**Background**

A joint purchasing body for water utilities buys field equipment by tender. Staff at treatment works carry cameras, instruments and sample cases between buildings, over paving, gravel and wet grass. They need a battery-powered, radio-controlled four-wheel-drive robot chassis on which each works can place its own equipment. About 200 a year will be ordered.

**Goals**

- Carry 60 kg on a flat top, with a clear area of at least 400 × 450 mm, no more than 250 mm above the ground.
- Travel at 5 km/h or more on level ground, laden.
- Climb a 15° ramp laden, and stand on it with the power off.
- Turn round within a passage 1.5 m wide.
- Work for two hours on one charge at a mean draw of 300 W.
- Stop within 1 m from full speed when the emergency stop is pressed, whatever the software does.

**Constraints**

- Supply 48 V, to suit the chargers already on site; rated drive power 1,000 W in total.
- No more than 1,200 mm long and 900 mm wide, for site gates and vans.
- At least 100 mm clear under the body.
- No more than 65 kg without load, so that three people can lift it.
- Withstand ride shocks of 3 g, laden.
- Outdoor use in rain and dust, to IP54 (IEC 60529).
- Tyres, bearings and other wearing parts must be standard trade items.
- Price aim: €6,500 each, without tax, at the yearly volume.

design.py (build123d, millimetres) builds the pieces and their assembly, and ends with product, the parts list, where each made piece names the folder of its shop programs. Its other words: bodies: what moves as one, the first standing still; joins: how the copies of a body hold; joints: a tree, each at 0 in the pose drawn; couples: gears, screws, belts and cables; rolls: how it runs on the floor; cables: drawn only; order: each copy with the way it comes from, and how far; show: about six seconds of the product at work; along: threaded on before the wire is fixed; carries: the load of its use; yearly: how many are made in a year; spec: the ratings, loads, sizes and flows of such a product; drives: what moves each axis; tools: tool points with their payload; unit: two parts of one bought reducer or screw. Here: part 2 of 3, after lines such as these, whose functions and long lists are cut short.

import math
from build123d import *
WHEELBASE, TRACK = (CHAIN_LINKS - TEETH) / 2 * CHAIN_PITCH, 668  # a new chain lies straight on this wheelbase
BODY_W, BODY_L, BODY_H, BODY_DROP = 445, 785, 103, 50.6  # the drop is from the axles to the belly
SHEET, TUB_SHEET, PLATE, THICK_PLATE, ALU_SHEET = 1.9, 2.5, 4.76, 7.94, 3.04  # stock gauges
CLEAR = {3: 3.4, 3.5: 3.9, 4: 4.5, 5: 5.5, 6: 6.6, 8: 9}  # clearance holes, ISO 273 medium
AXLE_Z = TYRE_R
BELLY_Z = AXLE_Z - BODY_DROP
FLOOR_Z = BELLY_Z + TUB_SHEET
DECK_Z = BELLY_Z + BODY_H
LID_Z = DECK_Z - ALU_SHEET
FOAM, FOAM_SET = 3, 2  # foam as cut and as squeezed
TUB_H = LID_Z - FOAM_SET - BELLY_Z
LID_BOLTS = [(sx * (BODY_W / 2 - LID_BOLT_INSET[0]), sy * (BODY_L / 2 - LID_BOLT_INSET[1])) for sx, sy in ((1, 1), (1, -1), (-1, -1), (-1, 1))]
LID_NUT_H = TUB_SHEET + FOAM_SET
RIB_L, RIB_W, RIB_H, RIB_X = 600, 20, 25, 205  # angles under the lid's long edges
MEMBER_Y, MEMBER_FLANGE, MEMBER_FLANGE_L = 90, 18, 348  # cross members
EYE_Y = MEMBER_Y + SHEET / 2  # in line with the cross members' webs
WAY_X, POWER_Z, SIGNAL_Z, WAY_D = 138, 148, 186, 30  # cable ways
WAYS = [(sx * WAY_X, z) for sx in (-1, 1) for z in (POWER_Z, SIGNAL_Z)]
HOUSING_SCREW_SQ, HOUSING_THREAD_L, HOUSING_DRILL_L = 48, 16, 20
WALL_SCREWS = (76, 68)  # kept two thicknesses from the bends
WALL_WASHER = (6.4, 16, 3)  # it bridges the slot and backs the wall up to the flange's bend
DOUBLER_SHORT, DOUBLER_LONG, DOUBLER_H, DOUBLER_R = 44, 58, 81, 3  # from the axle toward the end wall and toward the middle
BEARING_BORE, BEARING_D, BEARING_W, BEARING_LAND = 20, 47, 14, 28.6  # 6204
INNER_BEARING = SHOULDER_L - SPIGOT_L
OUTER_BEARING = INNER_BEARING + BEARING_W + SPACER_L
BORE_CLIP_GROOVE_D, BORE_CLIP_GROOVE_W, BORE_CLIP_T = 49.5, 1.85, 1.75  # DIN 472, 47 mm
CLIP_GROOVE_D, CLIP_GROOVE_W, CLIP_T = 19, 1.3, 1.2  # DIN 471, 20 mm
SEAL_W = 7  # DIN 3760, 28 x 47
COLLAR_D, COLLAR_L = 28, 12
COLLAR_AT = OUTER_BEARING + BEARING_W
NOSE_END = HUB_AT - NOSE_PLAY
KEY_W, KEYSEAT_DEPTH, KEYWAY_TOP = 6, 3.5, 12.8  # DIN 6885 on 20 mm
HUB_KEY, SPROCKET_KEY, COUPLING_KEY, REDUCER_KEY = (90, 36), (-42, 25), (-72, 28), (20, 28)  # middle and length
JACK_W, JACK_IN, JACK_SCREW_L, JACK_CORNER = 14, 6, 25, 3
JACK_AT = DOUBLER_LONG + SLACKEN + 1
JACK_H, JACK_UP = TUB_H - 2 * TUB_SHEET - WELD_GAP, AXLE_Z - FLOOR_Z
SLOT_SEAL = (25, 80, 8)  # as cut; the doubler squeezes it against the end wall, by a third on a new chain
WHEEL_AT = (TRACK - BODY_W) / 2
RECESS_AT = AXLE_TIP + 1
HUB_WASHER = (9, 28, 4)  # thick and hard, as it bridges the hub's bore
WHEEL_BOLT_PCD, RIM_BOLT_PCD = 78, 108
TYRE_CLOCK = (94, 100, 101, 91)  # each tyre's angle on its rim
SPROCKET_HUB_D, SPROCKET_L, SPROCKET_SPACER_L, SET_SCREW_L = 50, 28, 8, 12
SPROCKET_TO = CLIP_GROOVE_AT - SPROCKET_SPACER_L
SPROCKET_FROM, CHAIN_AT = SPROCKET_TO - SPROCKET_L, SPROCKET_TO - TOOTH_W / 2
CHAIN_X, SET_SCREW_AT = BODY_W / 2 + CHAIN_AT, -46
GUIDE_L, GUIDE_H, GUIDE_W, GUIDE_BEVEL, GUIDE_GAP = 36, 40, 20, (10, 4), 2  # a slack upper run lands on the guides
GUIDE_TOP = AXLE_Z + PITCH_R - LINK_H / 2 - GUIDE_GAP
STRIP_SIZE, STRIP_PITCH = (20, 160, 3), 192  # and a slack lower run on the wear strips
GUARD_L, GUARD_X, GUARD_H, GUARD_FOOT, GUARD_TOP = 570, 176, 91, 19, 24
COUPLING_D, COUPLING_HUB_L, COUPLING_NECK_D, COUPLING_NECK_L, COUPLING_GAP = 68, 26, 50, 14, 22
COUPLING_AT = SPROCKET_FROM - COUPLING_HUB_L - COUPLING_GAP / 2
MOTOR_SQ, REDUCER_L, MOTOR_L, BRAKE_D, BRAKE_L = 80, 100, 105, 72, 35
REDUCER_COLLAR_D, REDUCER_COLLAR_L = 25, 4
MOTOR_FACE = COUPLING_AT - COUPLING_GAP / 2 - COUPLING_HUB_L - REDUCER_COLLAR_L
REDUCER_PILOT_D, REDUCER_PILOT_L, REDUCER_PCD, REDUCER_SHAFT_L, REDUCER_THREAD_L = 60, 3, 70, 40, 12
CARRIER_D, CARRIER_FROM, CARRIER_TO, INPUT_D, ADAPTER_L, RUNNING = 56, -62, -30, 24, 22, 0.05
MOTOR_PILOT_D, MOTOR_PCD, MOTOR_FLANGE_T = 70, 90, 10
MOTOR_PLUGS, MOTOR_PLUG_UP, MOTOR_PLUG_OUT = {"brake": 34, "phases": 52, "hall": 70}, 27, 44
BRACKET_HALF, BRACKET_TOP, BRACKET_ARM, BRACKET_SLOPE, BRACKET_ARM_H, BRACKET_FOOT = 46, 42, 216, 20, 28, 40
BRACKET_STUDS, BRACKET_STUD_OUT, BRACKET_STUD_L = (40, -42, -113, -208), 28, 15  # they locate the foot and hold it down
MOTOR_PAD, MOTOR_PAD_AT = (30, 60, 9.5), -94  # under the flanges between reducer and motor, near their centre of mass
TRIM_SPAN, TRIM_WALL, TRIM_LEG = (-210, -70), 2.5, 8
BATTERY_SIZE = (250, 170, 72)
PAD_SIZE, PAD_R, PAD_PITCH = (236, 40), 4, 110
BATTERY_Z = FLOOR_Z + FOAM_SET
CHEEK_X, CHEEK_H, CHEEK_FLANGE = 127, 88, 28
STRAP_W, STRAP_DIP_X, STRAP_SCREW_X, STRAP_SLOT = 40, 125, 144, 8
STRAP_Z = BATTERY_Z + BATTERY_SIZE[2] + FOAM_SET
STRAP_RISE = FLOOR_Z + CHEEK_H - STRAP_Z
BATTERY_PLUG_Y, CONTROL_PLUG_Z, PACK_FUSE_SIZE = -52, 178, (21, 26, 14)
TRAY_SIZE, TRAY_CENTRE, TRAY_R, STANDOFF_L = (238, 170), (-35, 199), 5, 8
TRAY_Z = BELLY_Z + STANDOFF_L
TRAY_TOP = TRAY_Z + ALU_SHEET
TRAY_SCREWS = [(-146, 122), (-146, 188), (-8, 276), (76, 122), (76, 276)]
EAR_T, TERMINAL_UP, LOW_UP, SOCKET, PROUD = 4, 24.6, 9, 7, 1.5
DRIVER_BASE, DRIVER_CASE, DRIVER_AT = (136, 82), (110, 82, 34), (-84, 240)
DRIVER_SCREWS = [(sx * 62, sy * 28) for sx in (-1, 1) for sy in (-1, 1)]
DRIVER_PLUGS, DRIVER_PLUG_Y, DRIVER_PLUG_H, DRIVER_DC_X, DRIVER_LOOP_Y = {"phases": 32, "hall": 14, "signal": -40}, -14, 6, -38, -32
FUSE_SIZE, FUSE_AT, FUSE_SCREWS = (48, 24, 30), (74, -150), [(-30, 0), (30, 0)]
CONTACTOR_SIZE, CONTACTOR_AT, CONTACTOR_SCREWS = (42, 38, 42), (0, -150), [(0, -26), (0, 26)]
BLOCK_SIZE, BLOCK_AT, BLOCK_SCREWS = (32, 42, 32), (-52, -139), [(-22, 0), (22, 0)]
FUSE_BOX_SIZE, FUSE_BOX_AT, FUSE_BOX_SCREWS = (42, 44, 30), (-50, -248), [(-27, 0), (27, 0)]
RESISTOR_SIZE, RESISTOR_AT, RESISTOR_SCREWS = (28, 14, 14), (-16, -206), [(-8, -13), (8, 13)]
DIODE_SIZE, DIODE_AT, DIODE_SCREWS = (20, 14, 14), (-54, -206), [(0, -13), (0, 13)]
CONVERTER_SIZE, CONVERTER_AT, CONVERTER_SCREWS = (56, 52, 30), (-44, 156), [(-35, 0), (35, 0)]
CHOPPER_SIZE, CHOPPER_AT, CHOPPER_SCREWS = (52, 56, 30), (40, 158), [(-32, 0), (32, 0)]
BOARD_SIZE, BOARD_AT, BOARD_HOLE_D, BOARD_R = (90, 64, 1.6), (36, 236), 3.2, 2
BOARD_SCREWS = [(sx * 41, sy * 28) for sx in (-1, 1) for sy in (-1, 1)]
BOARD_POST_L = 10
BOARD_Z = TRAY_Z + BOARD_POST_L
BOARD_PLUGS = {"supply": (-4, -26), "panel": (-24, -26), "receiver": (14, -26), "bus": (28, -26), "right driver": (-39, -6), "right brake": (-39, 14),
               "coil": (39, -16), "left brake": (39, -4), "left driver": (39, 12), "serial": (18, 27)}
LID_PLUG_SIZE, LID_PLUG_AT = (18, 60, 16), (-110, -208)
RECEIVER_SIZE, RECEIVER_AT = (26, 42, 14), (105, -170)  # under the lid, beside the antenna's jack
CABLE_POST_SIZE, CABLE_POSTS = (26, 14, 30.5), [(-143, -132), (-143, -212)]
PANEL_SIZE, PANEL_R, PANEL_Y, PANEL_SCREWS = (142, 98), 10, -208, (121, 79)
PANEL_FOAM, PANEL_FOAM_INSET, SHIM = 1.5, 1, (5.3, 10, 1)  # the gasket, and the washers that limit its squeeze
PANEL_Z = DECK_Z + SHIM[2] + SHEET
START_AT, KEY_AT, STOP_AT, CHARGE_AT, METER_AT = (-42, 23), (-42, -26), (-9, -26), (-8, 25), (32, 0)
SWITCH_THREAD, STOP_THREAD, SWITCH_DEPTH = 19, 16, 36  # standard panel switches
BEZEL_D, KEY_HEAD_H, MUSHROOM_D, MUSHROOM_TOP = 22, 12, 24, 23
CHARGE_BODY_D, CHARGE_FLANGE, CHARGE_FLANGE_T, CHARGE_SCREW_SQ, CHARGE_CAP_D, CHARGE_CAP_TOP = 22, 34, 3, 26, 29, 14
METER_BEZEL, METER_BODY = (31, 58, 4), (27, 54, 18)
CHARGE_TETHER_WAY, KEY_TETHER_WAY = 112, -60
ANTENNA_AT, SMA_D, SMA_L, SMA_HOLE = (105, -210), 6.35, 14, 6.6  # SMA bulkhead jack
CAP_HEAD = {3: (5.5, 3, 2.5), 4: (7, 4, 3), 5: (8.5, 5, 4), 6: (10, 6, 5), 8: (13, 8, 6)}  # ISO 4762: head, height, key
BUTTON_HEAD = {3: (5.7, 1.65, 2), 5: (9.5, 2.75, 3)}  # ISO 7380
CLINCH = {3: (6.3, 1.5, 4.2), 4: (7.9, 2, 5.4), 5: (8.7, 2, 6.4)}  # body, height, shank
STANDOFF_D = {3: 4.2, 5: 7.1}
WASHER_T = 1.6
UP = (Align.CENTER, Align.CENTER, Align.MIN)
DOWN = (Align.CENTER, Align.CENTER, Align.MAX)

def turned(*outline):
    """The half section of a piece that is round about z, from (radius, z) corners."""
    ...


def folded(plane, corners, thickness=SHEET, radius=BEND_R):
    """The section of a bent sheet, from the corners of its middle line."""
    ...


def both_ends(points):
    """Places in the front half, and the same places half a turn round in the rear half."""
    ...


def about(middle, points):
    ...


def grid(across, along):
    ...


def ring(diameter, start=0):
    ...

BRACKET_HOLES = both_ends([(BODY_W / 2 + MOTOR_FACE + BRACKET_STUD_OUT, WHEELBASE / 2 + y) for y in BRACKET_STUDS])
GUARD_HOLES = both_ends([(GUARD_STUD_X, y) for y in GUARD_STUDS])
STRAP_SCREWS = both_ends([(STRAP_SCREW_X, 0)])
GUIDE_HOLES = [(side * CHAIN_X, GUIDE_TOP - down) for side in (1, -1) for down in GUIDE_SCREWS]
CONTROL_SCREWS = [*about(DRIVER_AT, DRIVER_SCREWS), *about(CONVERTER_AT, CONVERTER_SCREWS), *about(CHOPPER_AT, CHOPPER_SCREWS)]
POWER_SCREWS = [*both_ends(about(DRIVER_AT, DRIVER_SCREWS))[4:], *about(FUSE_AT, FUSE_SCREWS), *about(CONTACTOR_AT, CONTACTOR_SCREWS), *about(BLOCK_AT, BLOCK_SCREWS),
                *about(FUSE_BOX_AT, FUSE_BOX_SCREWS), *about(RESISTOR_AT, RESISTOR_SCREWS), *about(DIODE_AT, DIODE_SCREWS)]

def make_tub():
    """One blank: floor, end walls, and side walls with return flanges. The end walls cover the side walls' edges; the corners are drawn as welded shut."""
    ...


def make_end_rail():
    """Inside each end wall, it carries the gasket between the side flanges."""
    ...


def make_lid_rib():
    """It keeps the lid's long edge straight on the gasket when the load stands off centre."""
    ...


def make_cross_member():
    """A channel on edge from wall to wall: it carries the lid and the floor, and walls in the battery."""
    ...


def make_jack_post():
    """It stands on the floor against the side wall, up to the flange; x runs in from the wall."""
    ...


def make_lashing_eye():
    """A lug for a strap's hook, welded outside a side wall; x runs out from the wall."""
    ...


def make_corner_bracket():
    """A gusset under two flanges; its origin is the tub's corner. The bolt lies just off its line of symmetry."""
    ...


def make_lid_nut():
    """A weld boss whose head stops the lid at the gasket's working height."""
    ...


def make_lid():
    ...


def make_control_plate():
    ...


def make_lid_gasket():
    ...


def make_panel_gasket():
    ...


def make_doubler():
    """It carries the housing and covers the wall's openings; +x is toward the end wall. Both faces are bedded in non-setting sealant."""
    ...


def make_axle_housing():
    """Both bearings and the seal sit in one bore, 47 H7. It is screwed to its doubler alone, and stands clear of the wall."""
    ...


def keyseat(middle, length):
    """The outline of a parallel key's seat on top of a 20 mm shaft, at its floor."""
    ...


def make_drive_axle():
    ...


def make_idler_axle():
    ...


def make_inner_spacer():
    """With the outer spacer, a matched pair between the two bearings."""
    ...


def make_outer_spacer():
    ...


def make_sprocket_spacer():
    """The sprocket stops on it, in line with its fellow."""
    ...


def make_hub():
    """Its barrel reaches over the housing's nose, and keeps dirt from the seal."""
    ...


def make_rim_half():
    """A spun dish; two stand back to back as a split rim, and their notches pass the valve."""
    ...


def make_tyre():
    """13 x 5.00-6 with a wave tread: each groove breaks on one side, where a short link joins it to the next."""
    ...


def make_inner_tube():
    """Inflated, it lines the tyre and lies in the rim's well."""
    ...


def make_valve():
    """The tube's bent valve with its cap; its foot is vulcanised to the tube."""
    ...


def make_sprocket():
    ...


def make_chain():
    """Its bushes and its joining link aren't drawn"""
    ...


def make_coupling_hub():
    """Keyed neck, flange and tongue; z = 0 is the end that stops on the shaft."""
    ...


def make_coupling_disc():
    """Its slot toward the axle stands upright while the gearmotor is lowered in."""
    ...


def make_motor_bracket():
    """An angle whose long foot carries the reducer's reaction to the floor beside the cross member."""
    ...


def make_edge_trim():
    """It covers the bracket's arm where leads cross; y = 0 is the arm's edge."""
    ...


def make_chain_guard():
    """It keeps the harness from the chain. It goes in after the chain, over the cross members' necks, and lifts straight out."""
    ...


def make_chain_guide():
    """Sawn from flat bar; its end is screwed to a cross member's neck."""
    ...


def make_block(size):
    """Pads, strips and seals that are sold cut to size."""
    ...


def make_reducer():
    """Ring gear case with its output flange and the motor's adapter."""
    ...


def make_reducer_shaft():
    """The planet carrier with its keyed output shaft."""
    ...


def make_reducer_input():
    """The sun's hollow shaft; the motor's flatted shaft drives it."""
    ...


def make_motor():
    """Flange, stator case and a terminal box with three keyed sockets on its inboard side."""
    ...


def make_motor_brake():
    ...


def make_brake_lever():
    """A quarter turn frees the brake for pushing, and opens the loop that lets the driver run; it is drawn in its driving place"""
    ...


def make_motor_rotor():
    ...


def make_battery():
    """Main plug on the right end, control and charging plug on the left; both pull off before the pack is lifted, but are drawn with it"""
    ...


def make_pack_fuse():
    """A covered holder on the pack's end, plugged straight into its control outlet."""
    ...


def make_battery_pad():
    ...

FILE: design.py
def make_battery_cheek():
    """A channel at each end of the battery; the harness runs inside it, clear of the strap."""
    mid = SHEET / 2
    with BuildPart() as cheek:
        extrude(folded(Plane.XZ, [(CHEEK_FLANGE, mid), (mid, mid), (mid, CHEEK_H - mid), (CHEEK_FLANGE, CHEEK_H - mid)]), amount=STRAP_W / 2, both=True)
        with Locations((STRAP_SCREW_X - CHEEK_X, 0, CHEEK_H)):
            Hole(CLINCH[5][2] / 2, SHEET)
    return cheek.part


def make_battery_strap():
    """Its ears are screwed to the cheeks from above; its middle dips onto the battery's pad."""
    mid = SHEET / 2
    right = [(STRAP_DIP_X - mid, mid), (STRAP_DIP_X - mid, STRAP_RISE + mid), (CHEEK_X + CHEEK_FLANGE, STRAP_RISE + mid)]
    with BuildPart() as strap:
        extrude(folded(Plane.XZ, [(-x, z) for x, z in right[::-1]] + right), amount=STRAP_W / 2, both=True)
        with BuildSketch(Plane.XY.offset(STRAP_RISE)):
            with Locations(*STRAP_SCREWS):
                SlotOverall(STRAP_SLOT, CLEAR[5])
        extrude(amount=SHEET, mode=Mode.SUBTRACT)
    return strap.part


def tray(end, screws, posts=()):
    """A plate at the front (1) or rear (-1), with holes for clinch nuts and standoffs; it is also the driver's heat spreader."""
    with BuildPart() as plate:
        with BuildSketch():
            with Locations((end * TRAY_CENTRE[0], end * TRAY_CENTRE[1])):
                RectangleRounded(*TRAY_SIZE, TRAY_R)
            for points, d in (([(end * x, end * y) for x, y in TRAY_SCREWS], CLEAR[5]), (screws, CLINCH[4][2]), (posts, STANDOFF_D[3])):
                if points:
                    with Locations(*points):
                        Circle(d / 2, mode=Mode.SUBTRACT)
        extrude(amount=ALU_SHEET)
    return plate.part


def make_control_tray():
    return tray(1, CONTROL_SCREWS, about(BOARD_AT, BOARD_SCREWS))


def make_power_tray():
    return tray(-1, POWER_SCREWS)


def make_mixer_board():
    with BuildPart() as board:
        with BuildSketch():
            RectangleRounded(*BOARD_SIZE[:2], BOARD_R)
            with Locations(*BOARD_SCREWS):
                Circle(BOARD_HOLE_D / 2, mode=Mode.SUBTRACT)
        extrude(amount=BOARD_SIZE[2])
    return board.part


def make_motor_driver():
    """Finned case on a base plate; motor and signal plugs enter from above, the supply from the inboard side; it loops out at one end."""
    with BuildPart() as driver:
        Box(*DRIVER_BASE, EAR_T, align=UP)
        Box(*DRIVER_CASE, align=UP)
        with Locations((0, 22, DRIVER_CASE[2])):
            with GridLocations(0, 6, 1, 6):
                Box(DRIVER_CASE[0], 3.5, 8, align=DOWN, mode=Mode.SUBTRACT)
        with Locations(*[(x, DRIVER_PLUG_Y, DRIVER_CASE[2]) for x in DRIVER_PLUGS.values()]):
            Box(15, 10, DRIVER_PLUG_H, align=UP)
        with Locations((DRIVER_DC_X, -DRIVER_CASE[1] / 2, TERMINAL_UP)):
            Box(18, 4, 10)
        with Locations((DRIVER_CASE[0] / 2, DRIVER_LOOP_Y, TERMINAL_UP)):
            Box(2 * PROUD, 12, 10)
        with Locations(*DRIVER_SCREWS):
            Hole(CLEAR[4] / 2)
    return driver.part


def eared_case(size, screws, sockets):
    """A bought unit with a screw ear at two sides; sockets: (x, y, z) of each plug or terminal on its faces."""
    with BuildPart() as unit:
        Box(*size, align=UP)
        fillet(unit.edges().filter_by(Axis.Z), 2)
        chamfer(unit.edges().group_by(Axis.Z)[-1], 1)
        with BuildSketch():
            SlotCenterPoint((0, 0), screws[1], 11)
            with Locations(*screws):
                Circle(CLEAR[4] / 2, mode=Mode.SUBTRACT)
        extrude(amount=EAR_T)
        with Locations(*sockets):
            Box(SOCKET, SOCKET, SOCKET)
    return unit.part


def sockets_on(size, left=(), right=(), rear=(), front=(), top=(), up=TERMINAL_UP):
    """Where plugs enter a case, by their places along each face; each socket stands a little proud of it."""
    x, y, z = size[0] / 2 + PROUD - SOCKET / 2, size[1] / 2 + PROUD - SOCKET / 2, size[2] + PROUD - SOCKET / 2
    return [*[(-x, v, up) for v in left], *[(x, v, up) for v in right], *[(v, -y, up) for v in rear], *[(v, y, up) for v in front], *[(v, 0, z) for v in top]]


def make_main_fuse():
    return eared_case(FUSE_SIZE, FUSE_SCREWS, sockets_on(FUSE_SIZE, left=[0], right=[0]))


def make_contactor():
    return eared_case(CONTACTOR_SIZE, CONTACTOR_SCREWS, sockets_on(CONTACTOR_SIZE, left=[0], right=[0], top=[0]))


def make_distribution_block():
    return eared_case(BLOCK_SIZE, BLOCK_SCREWS, sockets_on(BLOCK_SIZE, left=[-11, 11], right=[-11, 15], rear=[-10, 0, 10]))


def make_fuse_box():
    return eared_case(FUSE_BOX_SIZE, FUSE_BOX_SCREWS, sockets_on(FUSE_BOX_SIZE, left=[-10, -1, 8, 17], right=[-17, 10]))


def make_precharge_resistor():
    return eared_case(RESISTOR_SIZE, RESISTOR_SCREWS, sockets_on(RESISTOR_SIZE, left=[0], right=[0], up=LOW_UP))


def make_precharge_diode():
    return eared_case(DIODE_SIZE, DIODE_SCREWS, sockets_on(DIODE_SIZE, left=[0], right=[0], up=LOW_UP))


def make_converter():
    return eared_case(CONVERTER_SIZE, CONVERTER_SCREWS, sockets_on(CONVERTER_SIZE, left=[-14], top=[14]))


def make_brake_chopper():
    return eared_case(CHOPPER_SIZE, CHOPPER_SCREWS, sockets_on(CHOPPER_SIZE, left=[18], top=[14]))


def make_receiver():
    """It hangs on a self-adhesive base; its channel plug faces left and its antenna plug down."""
    width, length, height = RECEIVER_SIZE
    with BuildPart() as receiver:
        Box(*RECEIVER_SIZE, align=DOWN)
        chamfer(receiver.edges().group_by(Axis.Z)[0], 1)
        with Locations((SOCKET / 2 - PROUD - width / 2, length / 2 - SOCKET, -height / 2), (0, SOCKET - length / 2, SOCKET / 2 - PROUD - height)):
            Box(SOCKET, SOCKET, SOCKET)
    return receiver.part


def make_lid_plug():
    """Keyed 16-way plug and socket on a self-adhesive base."""
    with BuildPart() as plug:
        Box(*LID_PLUG_SIZE, align=DOWN)
        chamfer(plug.edges().group_by(Axis.Z)[0], 1)
    return plug.part


def make_cable_post():
    """Base, web and saddle; the leads are tied down through the window under the saddle."""
    width, depth, height = CABLE_POST_SIZE
    with BuildPart() as post:
        Box(width, depth, 2, align=UP)
        Box(width, 3, height, align=UP)
        with Locations((0, 0, height)):
            Box(width, depth / 2, 2, align=DOWN)
        with Locations((0, 0, height - 2)):
            Box(width - 6, depth, 4, align=DOWN, mode=Mode.SUBTRACT)
    return post.part


def make_cable_bushing():
    """Snap bushing: its flange lies on z = 0, its barb behind the sheet."""
    hole, bore = WAY_D / 2 - 0.1, WAY_D / 2 - 1.5
    with BuildPart() as bushing:
        revolve(turned((bore, -1.5), (hole + 2, -1.5), (hole + 2, 0), (hole, 0), (hole, SHEET + 0.1), (hole + 0.5, SHEET + 0.1), (hole - 0.3, SHEET + 4), (bore, SHEET + 4)))
    return bushing.part


# ======== Panel parts: z = 0 is the face that they sit on

def switch_body(thread):
    """Threaded neck, contact block and plug below the panel."""
    return [(0, -SWITCH_DEPTH), (5, -SWITCH_DEPTH), (5, -28), (thread / 2 - 1, -28), (thread / 2 - 1, -12), (thread / 2, -12), (thread / 2, 0)]


def make_start_button():
    with BuildPart() as button:
        revolve(turned(*switch_body(SWITCH_THREAD), (BEZEL_D / 2, 0), (BEZEL_D / 2, 1), (BEZEL_D / 2 - 1.5, 2), (7.5, 2), (7.5, 1.2), (7, 1.2), (7, 2.2), (0, 2.2)))
    return button.part


def make_key_switch():
    """Lock barrel under a metal dust cap."""
    with BuildPart() as switch:
        revolve(turned(*switch_body(SWITCH_THREAD), (BEZEL_D / 2, 0), (BEZEL_D / 2, 2), (BEZEL_D / 2 - 1.5, 2), (BEZEL_D / 2 - 1.5, 4), (BEZEL_D / 2, 4),
                       (BEZEL_D / 2, KEY_HEAD_H - 1), (BEZEL_D / 2 - 1, KEY_HEAD_H), (0, KEY_HEAD_H)))
    return switch.part


def tether(path, width):
    """A rubber strap that keeps a cap; path: its middle line in the xz plane."""
    with BuildPart() as strap:
        extrude(folded(Plane.XZ, path, 1.4, 2), amount=width / 2, both=True)
    return strap.part


def make_key_cap_tether():
    with BuildPart() as strap:
        add(tether([(0, KEY_HEAD_H + 0.7), (17, KEY_HEAD_H + 0.7), (17, 3), (BEZEL_D / 2 - 1.5, 3)], 3))
        with Locations((0, 0, KEY_HEAD_H)):
            Cylinder(3, 1.8, align=UP)
    return strap.part


def make_stop_switch():
    with BuildPart() as switch:
        revolve(turned(*switch_body(STOP_THREAD), (9.5, 0), (9.5, 6), (6, 6), (6, 10), (0, 10)))
    return switch.part


def make_stop_mushroom():
    with BuildPart() as knob:
        revolve(turned((0, 10), (MUSHROOM_D / 2 - 2, 10), (MUSHROOM_D / 2, 13), (MUSHROOM_D / 2, MUSHROOM_TOP), (0, MUSHROOM_TOP)))
        fillet(knob.edges().group_by(Axis.Z)[-1], 2.5)
        with Locations((0, 0, MUSHROOM_TOP)):
            Cylinder(7, 0.6, align=DOWN, mode=Mode.SUBTRACT)
    return knob.part


def make_charging_socket():
    """Flanged socket with its cap, pull tab and tether."""
    cap = CHARGE_CAP_D / 2
    with BuildPart() as socket:
        with BuildSketch():
            RectangleRounded(CHARGE_FLANGE, CHARGE_FLANGE, 4)
            with Locations(*grid(CHARGE_SCREW_SQ, CHARGE_SCREW_SQ)):
                Circle(CLEAR[3] / 2, mode=Mode.SUBTRACT)
        extrude(amount=CHARGE_FLANGE_T)
        revolve(turned(*switch_body(CHARGE_BODY_D), (cap - 2, 0), (cap - 2, 6), (cap, 6), (cap, CHARGE_CAP_TOP - 1), (cap - 1, CHARGE_CAP_TOP), (0, CHARGE_CAP_TOP)))
        with Locations(Rot(0, 0, CHARGE_TETHER_WAY)):
            add(tether([(-6, CHARGE_CAP_TOP + 0.6), (-6, CHARGE_CAP_TOP + 5), (29, CHARGE_CAP_TOP + 5), (29, 4.4), (cap - 3, 4.4)], 5))
        with Locations(Location((0, 0, CHARGE_CAP_TOP - 1), CHARGE_TETHER_WAY)):
            Box(16, 4, 5.5, align=UP)
    return socket.part


def make_battery_meter():
    """Snap-in meter with a sunk window."""
    with BuildPart() as meter:
        Box(*METER_BEZEL, align=UP)
        chamfer(meter.edges().group_by(Axis.Z)[-1], 0.6)
        with Locations((0, 0, METER_BEZEL[2])):
            Box(METER_BEZEL[0] - 7, METER_BEZEL[1] - 9, 2, align=DOWN, mode=Mode.SUBTRACT)
        Box(*METER_BODY, align=DOWN)
        # a barb on a sprung tongue at each end
        for end in (-1, 1):
            wall = end * METER_BODY[1] / 2
            with BuildSketch(Plane.YZ):
                Polygon((wall, -SHEET - 0.1), (wall + end * 0.65, -SHEET - 0.1), (wall, -SHEET - 5), align=None)
            extrude(amount=4, both=True)
            with Locations((0, wall - end * 2, -0.5)):
                Box(10, 1.8, METER_BODY[2], align=DOWN, mode=Mode.SUBTRACT)
    return meter.part


def make_meter_window():
    with BuildPart() as window:
        with Locations((0, 0, METER_BEZEL[2] - 2)):
            Box(METER_BEZEL[0] - 7.2, METER_BEZEL[1] - 9.2, 0.8, align=UP)
    return window.part


def make_antenna_socket():
    """SMA bulkhead jack; its hexagon bears on the lid's underside."""
    with BuildPart() as jack:
        Cylinder(SMA_D / 2, SMA_L, align=UP)
        with BuildSketch():
            RegularPolygon(4, 6, major_radius=False)
        extrude(amount=-2)
        Cylinder(2, 10, align=DOWN)
        with Locations((0, 0, SMA_L)):
            Hole(2.2, 2)
    return jack.part


# ======== Standard parts

def hexagon(flats, z):
    with BuildSketch(Plane.XY.offset(z)) as outline:
        RegularPolygon(flats / 2, 6, major_radius=False)
    return outline.sketch


def make_cap_screw(d, length):
    head, height, key = CAP_HEAD[d]
    with BuildPart() as screw:
        revolve(turned((0, -length), (d / 2 - 0.4, -length), (d / 2, 0.4 - length), (d / 2, 0), (head / 2, 0), (head / 2, 0.9 * height), (0.45 * head, height), (0, height)))
        extrude(hexagon(key, height), amount=-0.55 * height, mode=Mode.SUBTRACT)
    return screw.part


def make_button_screw(d, length):
    head, height, key = BUTTON_HEAD[d]
    with BuildPart() as screw:
        with BuildSketch(Plane.XZ):
            with BuildLine():
                Polyline((0.22 * head, height), (0, height), (0, -length), (d / 2, -length), (d / 2, 0), (head / 2, 0), (head / 2, 0.15 * height))
                RadiusArc((head / 2, 0.15 * height), (0.22 * head, height), -0.55 * head)
            make_face()
        revolve()
        extrude(hexagon(key, height), amount=-0.6 * height, mode=Mode.SUBTRACT)
    return screw.part


def make_set_screw(d, length):
    with BuildPart() as screw:
        Cylinder(d / 2, length, align=DOWN)
        chamfer(screw.edges().sort_by(Axis.Z)[0], 0.6)
        extrude(hexagon(d / 2, 0), amount=-d / 2, mode=Mode.SUBTRACT)
    return screw.part


def make_ring(bore, outside, height):
    """Washers, standoffs and bearing rings."""
    with BuildPart() as sleeve:
        Cylinder(outside / 2, height, align=UP)
        Hole(bore / 2)
    return sleeve.part


def make_nut(d, flats, height, insert=0):
    with BuildPart() as nut:
        extrude(hexagon(flats, 0), amount=height)
        if insert:
            Cylinder(0.45 * flats, height + insert, align=UP)
        Hole(d / 2)
    return nut.part


def make_clinch_nut(d):
    body, height, shank = CLINCH[d]
    with BuildPart() as nut:
        Cylinder(body / 2, height, align=UP)
        Cylinder(shank / 2, 0.9, align=DOWN)
        Hole(d / 2)
    return nut.part


def make_tapping_screw(d, length):
    with BuildPart() as screw:
        revolve(turned((0, -length), (0.1 * d, -length), (d / 2, 0.8 * d - length), (d / 2, 0), (0.94 * d, 0), (0.94 * d, 0.48 * d), (0.64 * d, 0.83 * d), (0, 0.83 * d)))
    return screw.part


def make_stud(d, length):
    """A self-clinching stud; its head lies flush in the sheet."""
    with BuildPart() as stud:
        Cylinder(d / 2, length, align=UP)
        chamfer(stud.edges().sort_by(Axis.Z)[-1], 0.6)
    return stud.part


def make_key(length):
    with BuildPart() as key:
        extrude(keyseat(0, length), amount=KEY_W)
    return key.part


def make_circlip(bore, outside, thickness, gap):
    with BuildPart() as clip:
        Cylinder(outside / 2, thickness, align=UP)
        Hole(bore / 2)
        Box(outside, gap, 3 * thickness, align=(Align.MIN, Align.CENTER, Align.CENTER), mode=Mode.SUBTRACT)
    return clip.part


def make_shaft_seal():
    lip, outside = COLLAR_D / 2, BEARING_D / 2
    with BuildPart() as seal:
        revolve(turned((outside, 0), (outside, SEAL_W), (lip + 1, SEAL_W), (lip + 1, 3), (lip, 2), (lip, 1.5), (lip + 2.5, 0.5), (lip + 2.5, SEAL_W - 1.5),
                       (outside - 1.5, SEAL_W - 1.5), (outside - 1.5, 0)))
    return seal.part


# ======== Places

ENDS = [Location(), Rot(0, 0, 180)]  # the front right drive, and the rear left one half a turn round
SIDES = [end * Plane((BODY_W / 2, 0, AXLE_Z), x_dir=(0, 1, 0), z_dir=(1, 0, 0)).location for end in ENDS]
CORNERS = [side * Pos(x * WHEELBASE / 2, 0) for side in SIDES for x in (1, -1)]
WHEELS = ["front right wheel", "rear right wheel", "rear left wheel", "front left wheel"]
DRIVEN, IDLING = CORNERS[::2], CORNERS[1::2]
MOTORS = [corner * Pos(0, 0, MOTOR_FACE) for corner in DRIVEN]
OUTPUTS = [motor * Rot(0, 0, 90) for motor in MOTORS]  # each reducer's shaft stands a quarter turn from its axle, as the coupling's slots do
FLIP = Rot(0, 180, 0)
PANEL = Pos(0, PANEL_Y, PANEL_Z)


def at(places, z, points=((0, 0),), turn=Location()):
    """The given points at height z in each of the places."""
    return [place * Pos(x, y, z) * turn for place in places for x, y in points]


def on_floor(z, points, turn=Location()):
    return at([Location()], z, points, turn)


# ======== Harness

def lead(d, colour, *corners):
    """A cable laid straight between corners, each bent to 3.4 diameters."""
    spots = [Vector(c) for c in corners]
    ways = [(b - a).normalized() for a, b in zip(spots, spots[1:])]
    through = [(spots[0], ways[0])]
    for spot, before, after in zip(spots[1:], ways, ways[1:]):
        reach = 3.4 * d * math.tan(math.radians(before.get_angle(after)) / 2)
        through += [(spot - before * reach, before), (spot + after * reach, after)]
    through.append((spots[-1], ways[-1]))
    return {"d": d, "finish": f"{colour} rubber", "through": [["frame", [round(v, 2) for v in spot], [round(v, 4) for v in way]] for spot, way in through]}


LOW, HIGH = TRAY_TOP + TERMINAL_UP, AXLE_Z + MOTOR_PLUG_UP  # the power layer and the signal layer
DRIVER_PLUG_Z, BOARD_PLUG_Z = TRAY_TOP + DRIVER_CASE[2] + DRIVER_PLUG_H, BOARD_Z + BOARD_SIZE[2] + 6
DRIVER_PLUG_ROW, MOTOR_PLUG_ROW = DRIVER_AT[1] + DRIVER_PLUG_Y, WHEELBASE / 2 - MOTOR_PLUG_OUT
DC_X, DC_Y, SIGNAL_X = DRIVER_AT[0] + DRIVER_DC_X, DRIVER_AT[1] - DRIVER_CASE[1] / 2 - 2, DRIVER_AT[0] + DRIVER_PLUGS["signal"]


def port(middle, size, face, along=0, up=TERMINAL_UP):
    """The mouth of a socket on a unit's face."""
    x, y, z = size[0] / 2 + PROUD, size[1] / 2 + PROUD, size[2] + PROUD
    dx, dy, dz = {"left": (-x, along, up), "right": (x, along, up), "rear": (along, -y, up), "front": (along, y, up), "top": (along, 0, z)}[face]
    return (middle[0] + dx, middle[1] + dy, TRAY_TOP + dz)


def from_board(plug, z=HIGH):
    x, y = about(BOARD_AT, [BOARD_PLUGS[plug]])[0]
    return [(x, y, BOARD_PLUG_Z), (x, y, z)]


def to_lid_plug(part, depth, z, y):
    """From a panel part down to height z, across at y, and up into the lid plug."""
    x0, y0 = part[0], PANEL_Y + part[1]
    jog = [(x0 - 22, y, z)] if y != y0 else []
    return [(x0, y0, PANEL_Z - depth), (x0, y0, z), *jog, (LID_PLUG_AT[0], y, z), (LID_PLUG_AT[0], y, LID_Z - LID_PLUG_SIZE[2])]


def harness():
    fuse, contactor, block = (FUSE_AT, FUSE_SIZE), (CONTACTOR_AT, CONTACTOR_SIZE), (BLOCK_AT, BLOCK_SIZE)
    box, resistor, diode = (FUSE_BOX_AT, FUSE_BOX_SIZE), (RESISTOR_AT, RESISTOR_SIZE), (DIODE_AT, DIODE_SIZE)
    converter, chopper = (CONVERTER_AT, CONVERTER_SIZE), (CHOPPER_AT, CHOPPER_SIZE)
    floor, under_lid, loop_out = TRAY_TOP + LOW_UP, LID_Z - RECEIVER_SIZE[2] / 2, (DRIVER_AT[0] + DRIVER_CASE[0] / 2 + PROUD, DRIVER_AT[1] + DRIVER_LOOP_Y, LOW)
    channels, aerial = about(RECEIVER_AT, [(-RECEIVER_SIZE[0] / 2 - PROUD, RECEIVER_SIZE[1] / 2 - SOCKET), (0, SOCKET - RECEIVER_SIZE[1] / 2)])
    plug_x, plug_front, plug_rear = LID_PLUG_AT[0], LID_PLUG_AT[1] + LID_PLUG_SIZE[1] / 2, LID_PLUG_AT[1] - LID_PLUG_SIZE[1] / 2
    return [
        # battery, main fuse, contactor, distribution block
        lead(5, "red", (142, BATTERY_PLUG_Y, LOW), (142, FUSE_AT[1], LOW), port(*fuse, "right")),
        lead(5, "red", port(*fuse, "left"), port(*contactor, "right")),
        lead(5, "red", port(*contactor, "left"), port(*block, "right", -11)),
        lead(5, "black", (132, BATTERY_PLUG_Y, LOW), (132, -124, LOW), port(*block, "right", 15)),
        # block to the left driver, then to the right one
        lead(4, "red", port(*block, "rear", 10), (-42, -176, LOW), (4 - DC_X, -176, LOW), (4 - DC_X, -DC_Y, LOW)),
        lead(4, "black", port(*block, "rear", 0), (-52, -182, LOW), (-4 - DC_X, -182, LOW), (-4 - DC_X, -DC_Y, LOW)),
        lead(4, "red", port(*block, "left", -11), (-142, -150, LOW), (-142, 120, LOW), (DC_X - 4, 170, LOW), (DC_X - 4, DC_Y, LOW)),
        lead(4, "black", port(*block, "left", 11), (-134, -128, LOW), (-134, 120, LOW), (DC_X + 4, 170, LOW), (DC_X + 4, DC_Y, LOW)),
        # the right driver to the brake chopper, and the chopper's fused tap to the board
        lead(4, "red", loop_out, (-14, loop_out[1], LOW), (-2, 176, LOW), port(*chopper, "left", 18)),
        lead(2.5, "red", port(*chopper, "top", 14), (54, CHOPPER_AT[1], 172), *from_board("bus", 172)[::-1]),
        # phases and Hall sensors of both motors
        *[lead(d, colour, (-s * MOTOR_PLUGS[plug], s * DRIVER_PLUG_ROW, DRIVER_PLUG_Z), (-s * MOTOR_PLUGS[plug], s * DRIVER_PLUG_ROW, HIGH), (-s * MOTOR_PLUGS[plug], s * MOTOR_PLUG_ROW, HIGH))
          for s in (1, -1) for plug, d, colour in (("phases", 7, "orange"), ("hall", 4, "grey"))],
        # mixer board to drivers, brakes and contactor coil
        lead(4, "grey", *from_board("right driver", 184), (-25, 208, 184), (-100, 208, 184), (SIGNAL_X, DRIVER_PLUG_ROW, 184), (SIGNAL_X, DRIVER_PLUG_ROW, DRIVER_PLUG_Z)),
        lead(4, "grey", *from_board("left driver"), (144, 130, HIGH), (144, -140, HIGH), (-SIGNAL_X, -DRIVER_PLUG_ROW, HIGH), (-SIGNAL_X, -DRIVER_PLUG_ROW, DRIVER_PLUG_Z)),
        lead(3, "black", *from_board("right brake"), (-MOTOR_PLUGS["brake"], 250, HIGH), (-MOTOR_PLUGS["brake"], MOTOR_PLUG_ROW, HIGH)),
        lead(3, "black", *from_board("left brake"), (137, 126, HIGH), (137, -136, HIGH), (MOTOR_PLUGS["brake"], -190, HIGH), (MOTOR_PLUGS["brake"], -MOTOR_PLUG_ROW, HIGH)),
        lead(3, "black", *from_board("coil"), (131, 122, HIGH), (131, -122, HIGH), (*CONTACTOR_AT, HIGH), port(*contactor, "top")),
        # on the lid: the antenna's jack to the receiver, and the receiver to the lid plug
        lead(2.5, "brown", (*aerial, LID_Z - RECEIVER_SIZE[2] - PROUD), (*aerial, 186), (*ANTENNA_AT, 186), (*ANTENNA_AT, LID_Z - 10)),
        lead(2.5, "white", (*channels, under_lid), (plug_x, channels[1], under_lid), (plug_x, plug_front, under_lid)),
        # control supply and charging, from the pack's fuse; then converter and precharge
        lead(5, "black", (-137, BATTERY_PLUG_Y - PACK_FUSE_SIZE[1], CONTROL_PLUG_Z), (-137, -120, CONTROL_PLUG_Z), (-151, -160, CONTROL_PLUG_Z), (-151, -198, LOW), (-151, -258, LOW), port(*box, "left", -10)),
        lead(4, "red", port(*box, "left", 17), (-132, -231, LOW), (-132, -200, LOW), (-132, -163, HIGH), (-132, 142, HIGH), (-111, 142, 180), (-95, 142, LOW), port(*converter, "left", -14)),
        lead(3, "red", port(*converter, "top", 14), (-30, CONVERTER_AT[1], 176), *from_board("supply", 176)[::-1]),
        lead(2, "red", port(*box, "right", 10), (10, -238, LOW), (10, RESISTOR_AT[1], floor), port(*resistor, "right", up=LOW_UP)),
        lead(2, "red", port(*resistor, "left", up=LOW_UP), port(*diode, "right", up=LOW_UP)),
        lead(2, "red", port(*diode, "left", up=LOW_UP), (-76, DIODE_AT[1], floor), (-76, -186, LOW), (-62, -172, LOW), port(*block, "rear", -10)),
        # the receiver's channels and the stop and start contacts, from the fuse box to the board
        lead(2.5, "white", port(*box, "left", 8), (-138, -240, LOW), (-138, -200, LOW), (-138, -163, HIGH), (-138, 170, HIGH), (20, 170, HIGH), *from_board("receiver")[::-1]),
        lead(4, "blue", port(*box, "left", -1), (-144, -249, LOW), (-144, -200, LOW), (-144, -163, HIGH), (-144, 177, HIGH), (-14, 177, HIGH), *from_board("panel")[::-1]),
        # the lid's service loop, 540 mm long: the only lead between lid and tub
        lead(7.5, "grey", (plug_x, plug_rear, under_lid), (plug_x, -277, under_lid), (150, -277, under_lid), (150, -225, under_lid), (105, -225, under_lid), (70, -258, under_lid),
             (2, -258, under_lid), (2, -265, LOW), port(*box, "right", -17)),
        # panel parts to the lid plug
        lead(3, "blue", *to_lid_plug(START_AT, SWITCH_DEPTH, 170, PANEL_Y + START_AT[1])),
        lead(3, "red", *to_lid_plug(KEY_AT, SWITCH_DEPTH, 170, PANEL_Y + KEY_AT[1])),
        lead(3, "blue", *to_lid_plug(STOP_AT, SWITCH_DEPTH, 164, -221)),
        lead(4, "black", *to_lid_plug(CHARGE_AT, SWITCH_DEPTH, 164, -197)),
        lead(3, "black", *to_lid_plug((METER_AT[0] - 8, METER_AT[1]), METER_BODY[2], 164, PANEL_Y)),
    ]


if __name__ == "__main__":
    rim_half, tyre, bushing, pad = make_rim_half(), make_tyre(), make_cable_bushing(), make_battery_pad()
    washer_6, washer_8, lock_nut = make_ring(6.4, 12, WASHER_T), make_ring(8.4, 16, WASHER_T), make_nut(6, 10, 5.2, 1.8)

    clinch_5, lock_nut_5, coupling_hub, set_screw = make_clinch_nut(5), make_nut(5, 8, 4.7, 1.5), make_coupling_hub(), make_set_screw(6, SET_SCREW_L)

    def copies(piece, places):
        return [place * piece for place in places]

    gusset_z = BELLY_Z + TUB_H - TUB_SHEET - SHEET / 2
    gussets = [end * Pos(BODY_W / 2, y * BODY_L / 2, gusset_z) * Rot(90 - 90 * y, 0, 0) for end in ENDS for y in (1, -1)]
    bearings = [place for corner in CORNERS for z in (INNER_BEARING, OUTER_BEARING) for place in at([corner], z)]
    wheels = at(CORNERS, WHEEL_AT)
    tyres = [Plane(wheel.position, x_dir=(0, 1, 0), z_dir=(1, 0, 0)).location * Rot(0, 0, clock) for wheel, clock in zip(wheels, TYRE_CLOCK)]
    doublers = [corner * Rot(0, 0, 180 * (k % 2)) for k, corner in enumerate(CORNERS)]
    coupling_hubs = [hub for corner, output in zip(DRIVEN, OUTPUTS) for hub in (corner * Pos(0, 0, SPROCKET_FROM) * FLIP, output * Pos(0, 0, REDUCER_COLLAR_L))]
    on_key = BEARING_BORE / 2 - KEYSEAT_DEPTH + KEY_W + SET_SCREW_L
    guides = [end * Pos(side * CHAIN_X - GUIDE_W / 2, MEMBER_Y - GUIDE_L / 2, GUIDE_TOP) * Plane.YZ.location for end in ENDS for side in (1, -1)]
    end_wall = BODY_L / 2 - TUB_SHEET - WHEELBASE / 2
    charge_screws = about(CHARGE_AT, grid(CHARGE_SCREW_SQ, CHARGE_SCREW_SQ))
    unit_screws, board_screws = CONTROL_SCREWS + POWER_SCREWS, about(BOARD_AT, BOARD_SCREWS)

    assembly = Compound(children=[
        Pos(0, 0, BELLY_Z) * make_tub(),  # Tub-1
        *copies(make_end_rail(), at(ENDS, BELLY_Z + TUB_H, [(0, BODY_L / 2 - TUB_SHEET)])),  # End rail
        *copies(make_cross_member(), at(ENDS, FLOOR_Z, [(0, MEMBER_Y)])),  # Cross member
        *copies(make_jack_post(), at(IDLING, -TUB_SHEET, [(JACK_AT, -JACK_UP)], Rot(0, 90, 0))),  # Jack post
        *copies(make_lashing_eye(), at(SIDES, 0, [(-EYE_Y, 0), (EYE_Y, 0)], Rot(0, -90, 0))),  # Lashing eye
        *copies(make_corner_bracket(), gussets),  # Corner bracket
        *copies(make_lid_nut(), on_floor(LID_Z - LID_NUT_H, LID_BOLTS)),  # Lid nut
        *copies(make_ring(5, STANDOFF_D[5], STANDOFF_L), on_floor(BELLY_Z, both_ends(TRAY_SCREWS))),  # Tray standoff
        *copies(make_stud(5, BRACKET_STUD_L), on_floor(BELLY_Z, BRACKET_HOLES)),  # Bracket stud
        *copies(make_stud(5, 12), on_floor(BELLY_Z, GUARD_HOLES)),  # Guard stud
        *copies(make_battery_cheek(), at(ENDS, FLOOR_Z, [(CHEEK_X, 0)])),  # Battery cheek
        *copies(clinch_5, on_floor(FLOOR_Z + CHEEK_H - SHEET, STRAP_SCREWS, FLIP)),  # Cheek nut
        *copies(bushing, [end * Pos(x, MEMBER_Y, z) * Rot(-90, 0, 0) for end in ENDS for x, z in WAYS]),  # Cable bushing
        *copies(make_chain_guide(), guides),  # Chain guide
        *copies(make_tapping_screw(3.5, 13), [end * Pos(x, MEMBER_Y + SHEET, z) * Rot(-90, 0, 0) for end in ENDS for x, z in GUIDE_HOLES]),  # Guide screw
        *copies(make_block(STRIP_SIZE), at(ENDS, FLOOR_Z, [(CHAIN_X, k * STRIP_PITCH) for k in (-1, 0, 1)])),  # Wear strip
        *copies(make_block(SLOT_SEAL), at(IDLING, -TUB_SHEET - SLOT_SEAL[2], [(SLOT_SEAL[0] / 2 - end_wall, 0)])),  # Slot seal
        *copies(make_doubler(), at(doublers, -TUB_SHEET - THICK_PLATE)),  # Doubler
        *copies(make_ring(*WALL_WASHER), at(CORNERS, 0, grid(*WALL_SCREWS))),  # Wall washer
        *copies(make_cap_screw(6, 12), at(CORNERS, WALL_WASHER[2], grid(*WALL_SCREWS))),  # Wall screw
        *copies(make_cap_screw(6, JACK_SCREW_L), at(IDLING, -TUB_SHEET - JACK_IN, [(DOUBLER_LONG + JACK_SCREW_L, 0)], Rot(0, 90, 0))),  # Jack screw
        *copies(make_axle_housing(), CORNERS),  # Axle housing
        *copies(make_cap_screw(6, 20), at(CORNERS, -TUB_SHEET - THICK_PLATE, grid(HOUSING_SCREW_SQ, HOUSING_SCREW_SQ), FLIP)),  # Housing screw
        *copies(make_drive_axle(), DRIVEN),  # Drive axle
        *copies(make_idler_axle(), IDLING),  # Idler axle
        *copies(make_ring(BEARING_BORE, BEARING_LAND, BEARING_W), bearings),  # Bearing inner ring
        *copies(make_ring(BEARING_LAND + 0.2, BEARING_D, BEARING_W), bearings),  # Bearing outer ring
        *copies(make_inner_spacer(), at(CORNERS, INNER_BEARING + BEARING_W)),  # Inner spacer
        *copies(make_outer_spacer(), at(CORNERS, INNER_BEARING + BEARING_W)),  # Outer spacer
        *copies(make_circlip(CLIP_GROOVE_D, 24.5, CLIP_T, 3), at(CORNERS, INNER_BEARING - CLIP_T)),  # Axle circlip
        *copies(make_circlip(41.5, BORE_CLIP_GROOVE_D, BORE_CLIP_T, 9), at(CORNERS, COLLAR_AT)),  # Bore circlip
        *copies(make_shaft_seal(), at(CORNERS, NOSE_END - SEAL_W)),  # Shaft seal
        *copies(make_sprocket_spacer(), at(CORNERS, SPROCKET_TO)),  # Sprocket spacer
        *copies(make_key(SPROCKET_KEY[1]), at(CORNERS, SPROCKET_KEY[0])),  # Sprocket key
        *copies(make_sprocket(), CORNERS),  # Sprocket
        *copies(set_screw, at(CORNERS, SET_SCREW_AT, [(0, on_key)], Rot(-90, 0, 0))),  # Set screw
        *copies(make_chain(), at(SIDES, CHAIN_AT)),  # Chain
        *copies(make_key(COUPLING_KEY[1]), at(DRIVEN, COUPLING_KEY[0])),  # Coupling key
        *copies(make_key(REDUCER_KEY[1]), at(OUTPUTS, REDUCER_KEY[0])),  # Reducer key
        *copies(coupling_hub, coupling_hubs),  # Coupling hub
        *copies(set_screw, at(coupling_hubs, COUPLING_NECK_L / 2, [(0, on_key)], Rot(-90, 0, 0))),  # Coupling screw
        *copies(make_coupling_disc(), at(DRIVEN, COUPLING_AT)),  # Coupling disc
        *copies(make_block(MOTOR_PAD), at(ENDS, FLOOR_Z, [(BODY_W / 2 + MOTOR_FACE + MOTOR_PAD_AT, WHEELBASE / 2)])),  # Motor pad
        *copies(make_motor_bracket(), MOTORS),  # Motor bracket
        *copies(make_edge_trim(), at(MOTORS, 0, [(TRIM_SPAN[0], FLOOR_Z + BRACKET_ARM_H - AXLE_Z)])),  # Edge trim
        *copies(lock_nut_5, on_floor(FLOOR_Z + PLATE, BRACKET_HOLES)),  # Bracket nut
        *copies(make_reducer(), MOTORS),  # Reducer
        *copies(make_reducer_shaft(), OUTPUTS),  # Reducer shaft
        *copies(make_reducer_input(), MOTORS),  # Reducer input
        *copies(make_motor(), MOTORS),  # Motor
        *copies(make_motor_brake(), MOTORS),  # Motor brake
        *copies(make_brake_lever(), MOTORS),  # Brake lever
        *copies(make_cap_screw(5, 30), at(MOTORS, ADAPTER_L - REDUCER_L, ring(MOTOR_PCD, 45))),  # Motor screw
        *copies(make_motor_rotor(), MOTORS),  # Motor rotor
        *copies(washer_6, at(MOTORS, PLATE, ring(REDUCER_PCD, 45))),  # Reducer washer
        *copies(make_cap_screw(6, 16), at(MOTORS, PLATE + WASHER_T, ring(REDUCER_PCD, 45))),  # Reducer screw
        *copies(make_chain_guard(), at(ENDS, FLOOR_Z, [(GUARD_X, 0)])),  # Chain guard
        *copies(lock_nut_5, on_floor(FLOOR_Z + SHEET, GUARD_HOLES)),  # Guard nut
        *copies(make_key(HUB_KEY[1]), at(CORNERS, HUB_KEY[0])),  # Hub key
        *copies(make_hub(), CORNERS),  # Hub
        *copies(make_ring(*HUB_WASHER), at(CORNERS, RECESS_AT)),  # Hub washer
        *copies(make_cap_screw(8, 20), at(CORNERS, RECESS_AT + HUB_WASHER[2])),  # Hub screw
        *copies(rim_half, [wheel * turn for wheel in wheels for turn in (FLIP, Location())]),  # Rim half
        *copies(tyre, tyres),  # Tyre
        *copies(make_inner_tube(), wheels),  # Inner tube
        *copies(make_valve(), wheels),  # Valve
        *copies(make_cap_screw(6, 16), at(wheels, ALU_SHEET, ring(RIM_BOLT_PCD, 45))),  # Rim bolt
        *copies(lock_nut, at(wheels, -ALU_SHEET, ring(RIM_BOLT_PCD, 45), FLIP)),  # Rim nut
        *copies(washer_8, at(wheels, ALU_SHEET, ring(WHEEL_BOLT_PCD))),  # Wheel washer
        *copies(make_cap_screw(8, 20), at(wheels, ALU_SHEET + WASHER_T, ring(WHEEL_BOLT_PCD))),  # Wheel bolt
        *copies(pad, on_floor(FLOOR_Z, [(0, -PAD_PITCH / 2), (0, PAD_PITCH / 2)]) + [Pos(0, 0, STRAP_Z - FOAM)]),  # Battery pad
        Pos(0, 0, BATTERY_Z) * make_battery(),  # Battery-1
        Pos(-BATTERY_SIZE[0] / 2, BATTERY_PLUG_Y, CONTROL_PLUG_Z) * make_pack_fuse(),  # Pack fuse-1
        Pos(0, 0, STRAP_Z) * make_battery_strap(),  # Battery strap-1
        *copies(make_button_screw(5, 8), on_floor(FLOOR_Z + CHEEK_H + SHEET, STRAP_SCREWS)),  # Strap screw
        Pos(0, 0, TRAY_Z) * make_control_tray(),  # Control tray-1
        Pos(0, 0, TRAY_Z) * make_power_tray(),  # Power tray-1
        *copies(make_button_screw(5, 10), on_floor(TRAY_TOP, both_ends(TRAY_SCREWS))),  # Tray screw
        *copies(make_clinch_nut(4), on_floor(TRAY_Z, unit_screws, FLIP)),  # Tray nut
        *copies(make_cap_screw(4, 10), on_floor(TRAY_TOP + EAR_T, unit_screws)),  # Unit screw
        *copies(make_motor_driver(), at(ENDS, TRAY_TOP, [DRIVER_AT])),  # Motor driver
        Pos(*FUSE_AT, TRAY_TOP) * make_main_fuse(),  # Main fuse-1
        Pos(*CONTACTOR_AT, TRAY_TOP) * make_contactor(),  # Contactor-1
        Pos(*BLOCK_AT, TRAY_TOP) * make_distribution_block(),  # Distribution block-1
        Pos(*FUSE_BOX_AT, TRAY_TOP) * make_fuse_box(),  # Fuse box-1
        Pos(*RESISTOR_AT, TRAY_TOP) * make_precharge_resistor(),  # Precharge resistor-1
        Pos(*DIODE_AT, TRAY_TOP) * make_precharge_diode(),  # Precharge diode-1
        Pos(*CONVERTER_AT, TRAY_TOP) * make_converter(),  # Converter-1
        Pos(*CHOPPER_AT, TRAY_TOP) * make_brake_chopper(),  # Brake chopper-1
        *copies(make_cable_post(), on_floor(FLOOR_Z, CABLE_POSTS)),  # Cable post
        *copies(make_ring(3, STANDOFF_D[3], BOARD_POST_L), on_floor(TRAY_Z, board_screws)),  # Board standoff
        Pos(*BOARD_AT, BOARD_Z) * make_mixer_board(),  # Mixer board-1
        *copies(make_cap_screw(3, 8), on_floor(BOARD_Z + BOARD_SIZE[2], board_screws)),  # Board screw
        Pos(0, 0, LID_Z - FOAM_SET) * make_lid_gasket(),  # Lid gasket-1
        Pos(0, 0, LID_Z) * make_lid(),  # Lid-1
        *copies(make_lid_rib(), at(ENDS, LID_Z, [(RIB_X, 0)], Rot(0, 0, -90))),  # Lid rib
        *copies(washer_8, on_floor(DECK_Z, LID_BOLTS)),  # Lid washer
        *copies(make_cap_screw(8, 12), on_floor(DECK_Z + WASHER_T, LID_BOLTS)),  # Lid bolt
        Pos(*LID_PLUG_AT, LID_Z) * make_lid_plug(),  # Lid plug-1
        Pos(*RECEIVER_AT, LID_Z) * make_receiver(),  # Receiver-1
        Pos(*ANTENNA_AT, LID_Z) * make_antenna_socket(),  # Antenna socket-1
        Pos(*ANTENNA_AT, DECK_Z) * make_nut(SMA_D, 8, 2),  # Antenna nut-1
        Pos(0, PANEL_Y, DECK_Z) * make_panel_gasket(),  # Panel gasket-1
        *copies(make_ring(*SHIM), at([PANEL], DECK_Z - PANEL_Z, grid(*PANEL_SCREWS))),  # Panel shim
        PANEL * Pos(0, 0, -SHEET) * make_control_plate(),  # Control plate-1
        *copies(clinch_5, at([PANEL], LID_Z - PANEL_Z, grid(*PANEL_SCREWS), FLIP)),  # Panel nut
        *copies(make_button_screw(5, 8), at([PANEL], 0, grid(*PANEL_SCREWS))),  # Panel screw
        PANEL * Pos(*START_AT) * make_start_button(),  # Start button-1
        PANEL * Pos(*KEY_AT) * make_key_switch(),  # Key switch-1
        PANEL * Pos(*KEY_AT) * Rot(0, 0, KEY_TETHER_WAY) * make_key_cap_tether(),  # Key cap tether-1
        *copies(make_nut(SWITCH_THREAD, 22, 3), at([PANEL], -SHEET, [START_AT, KEY_AT], FLIP)),  # Switch nut
        PANEL * Pos(*STOP_AT) * make_stop_switch(),  # Stop switch-1
        PANEL * Pos(*STOP_AT) * make_stop_mushroom(),  # Stop mushroom-1
        PANEL * Pos(*STOP_AT, -SHEET) * FLIP * make_nut(STOP_THREAD, 19, 3),  # Stop nut-1
        PANEL * Pos(*CHARGE_AT) * make_charging_socket(),  # Charging socket-1
        *copies(make_button_screw(3, 8), at([PANEL], CHARGE_FLANGE_T, charge_screws)),  # Socket screw
        *copies(make_nut(3, 5.5, 2.4), at([PANEL], -SHEET, charge_screws, FLIP)),  # Socket nut
        PANEL * Pos(*METER_AT) * make_battery_meter(),  # Battery meter-1
        PANEL * Pos(*METER_AT) * make_meter_window(),  # Meter window-1
    ])


# ======== The product

def named(piece, *numbers):
    return [f"{piece}-{n}" for n in numbers]


def all_of(piece, count):
    return named(piece, *range(1, count + 1))


def share(piece, k, each):
    """The copies that belong to the k-th corner or side."""
    return named(piece, *range((k - 1) * each + 1, k * each + 1))


def axle_of(k):
    return f"Drive axle-{(k + 1) // 2}" if k % 2 else f"Idler axle-{k // 2}"


def wheel_body(k):
    ones = ("Inner spacer", "Axle circlip", "Sprocket spacer", "Sprocket key", "Sprocket", "Set screw", "Hub key", "Hub", "Hub washer", "Hub screw", "Tyre", "Inner tube", "Valve")
    many = (("Bearing inner ring", 2), ("Rim half", 2), ("Rim bolt", 4), ("Rim nut", 4), ("Wheel washer", 4), ("Wheel bolt", 4))
    drive = (("Coupling hub", 2), ("Coupling screw", 2), ("Coupling disc", 1), ("Reducer shaft", 1), ("Coupling key", 1), ("Reducer key", 1)) if k % 2 else ()
    return [axle_of(k), *[f"{p}-{k}" for p in ones], *[c for p, n in many for c in share(p, k, n)], *[c for p, n in drive for c in share(p, (k + 1) // 2, n)]]


def put(pieces, way=None, travel=40, **more):
    return {"put": [pieces] if isinstance(pieces, str) else pieces, **({"from": list(way), "travel": travel} if way else {}), **more}


ABOVE, BELOW = (0, 0, 1), (0, 0, -1)


def outward(k):
    return ((1, 0, 0), (-1, 0, 0)) if k <= 2 else ((-1, 0, 0), (1, 0, 0))


def corner_steps(k):
    out, inward = outward(k)
    rings = [named("Bearing inner ring", n) + named("Bearing outer ring", n) for n in (2 * k - 1, 2 * k)]
    along, inboard, lift = -LID_BOLTS[k - 1][1] / abs(LID_BOLTS[k - 1][1]), [inward[0] * 25, 0, 0], [0, 0, 110]
    seal = [] if k % 2 else [put(f"Slot seal-{k // 2}", path=[[0, along * 45, 0], inboard, [0, along * 50, 0], lift])]
    jack = [] if k % 2 else [put(f"Jack screw-{k // 2}", path=[[0, along * 30, 0], inboard, lift])]
    return [
        {"group": f"axle unit {k}", "steps": [
            put(axle_of(k)), put(rings[1], inward, 160), put(f"Inner spacer-{k}", inward, 145), put(f"Outer spacer-{k}", inward, 145),
            put(rings[0], inward, 95), put(f"Axle circlip-{k}", in_place="opened"), put(f"Axle housing-{k}", inward, 170), put(f"Bore circlip-{k}", out, 70), put(f"Shaft seal-{k}", out, 70)]},
        *seal, put(f"Doubler-{k}", path=[[inward[0] * 3, 0, 0], [0, 0, -4], inboard, [0, along * 110, 0], lift]),
        put(share("Wall washer", k, 4), out), put(share("Wall screw", k, 4), out), *jack,
        put(f"@axle unit {k}", out, 110), put(share("Housing screw", k, 4), inward, 90), put(f"Sprocket spacer-{k}", path=[[inward[0] * 75, 0, 0], lift]),
        put(f"Sprocket key-{k}", ABOVE, 60), put(f"Sprocket-{k}", path=[[inward[0] * 70, 0, 0], lift]), put(f"Set screw-{k}", ABOVE)]


def drive_steps(n):
    out, inward = outward(2 * n - 1)
    axle_hub, reducer_hub = share("Coupling hub", n, 2)
    axle_screw, reducer_screw = share("Coupling screw", n, 2)
    rearward = (0, inward[0], 0)
    return [
        put(f"Coupling key-{n}", ABOVE, 60), put(axle_hub, path=[[inward[0] * 40, 0, 0], [0, 0, 90]]), put(axle_screw, ABOVE), put(f"Motor pad-{n}", ABOVE, 110),
        # all its screws are tightened on the bench: the coupling needs no setting into line
        {"group": f"gearmotor {n}", "steps": [
            put([f"{p}-{n}" for p in ("Reducer", "Reducer shaft", "Reducer input")]),
            put([f"{p}-{n}" for p in ("Motor", "Motor brake", "Brake lever", "Motor rotor")], inward, 50), put(share("Motor screw", n, 4), out, 150),
            put(f"Motor bracket-{n}", out, 60), put(share("Reducer washer", n, 4), out, 60), put(share("Reducer screw", n, 4), out, 60), put(f"Edge trim-{n}", ABOVE),
            put(f"Reducer key-{n}", rearward), put(reducer_hub, out, 50), put(reducer_screw, rearward), put(f"Coupling disc-{n}", out)]},
        put(f"@gearmotor {n}", ABOVE, 110), put(share("Bracket nut", n, 4), ABOVE, 110)]


def chain_steps(n):
    """The chain is laid in the open and set to 10 mm of play with the jack screw; the guard follows."""
    return [put(f"Chain-{n}", in_place="threaded"), put(f"Chain guard-{n}", ABOVE, 110), put(share("Guard nut", n, 3), ABOVE, 110)]


def wheel_steps(k):
    out, inward = outward(k)
    return [
        put(f"Hub key-{k}", ABOVE, 60), put(f"Hub-{k}", out, 80), put(f"Hub washer-{k}", out), put(f"Hub screw-{k}", out),
        {"group": f"wheel {k}", "steps": [
            put([f"{p}-{k}" for p in ("Tyre", "Inner tube", "Valve")]), put(f"Rim half-{2 * k - 1}", inward, 80), put(f"Rim half-{2 * k}", out, 80),
            put(share("Rim bolt", k, 4), out, 80), put(share("Rim nut", k, 4), inward, 80)]},
        put(f"@wheel {k}", out, 100), put(share("Wheel washer", k, 4), out, 80), put(share("Wheel bolt", k, 4), out, 90)]


FLOOR_FASTENERS = all_of("Tray standoff", 2 * len(TRAY_SCREWS)) + all_of("Bracket stud", len(BRACKET_HOLES)) + all_of("Guard stud", len(GUARD_HOLES))
CONTROL_UNITS = ["Motor driver-1", "Converter-1", "Brake chopper-1"]
POWER_UNITS = ["Motor driver-2", "Main fuse-1", "Contactor-1", "Distribution block-1", "Fuse box-1", "Precharge resistor-1", "Precharge diode-1"]
CONTROL_NUTS, POWER_NUTS = range(1, len(CONTROL_SCREWS) + 1), range(len(CONTROL_SCREWS) + 1, len(CONTROL_SCREWS + POWER_SCREWS) + 1)


def made(folder, material, finish):
    return {"folder": folder, "material": material, "finish": finish}


def unit(name, finish, material, grams, **more):
    return {"bought": name, "finish": finish, "material": material, "grams": grams, **more}


def thread(male, d, pitch, start, end, x=0, y=0):
    return {"male": male, "d": d, "pitch": pitch, "from": [x, y, start], "to": [x, y, end]}


def set_screw_thread(z, outside):
    return {"male": False, "d": 6, "pitch": 1, "from": [0, outside / 2, z], "to": [0, KEYWAY_TOP, z]}


def standard(name, finish="stainless steel"):
    return {"bought": name, "finish": finish}


YELLOW, GREY = "#e2a010 paint", "#62676e paint"
MOTOR = "brushless motor 48 V 500 W 3000 rpm, 80 mm tapped flange, with Hall sensors, winding thermistor and 24 V 8 W spring-applied brake of 2.5 N m with hand release"
REDUCER = "two-stage planetary reducer 30:1, 80 mm frame, 60 mm pilot, 4 x M6 on 70, 20 mm keyed shaft, 110 N m"
COUPLING = "Oldham coupling 68 mm, 20 mm keyed bores, 80 N m rated, 160 N m peak"
TYRE = "pneumatic tyre 13 x 5.00-6, wave tread, with inner tube and bent valve, run at 1.4 bar"
KEY_SWITCH, STOP = "sealed key switch 19 mm, 60 V 5 A, with dust cap", "sealed latching stop button 16 mm, two closed contacts, 60 V 3 A"
METER = "snap-in battery meter 48 V with sealing bezel"

product = {
    "name": "Four-wheel-drive robot chassis",
    "yearly": 200,
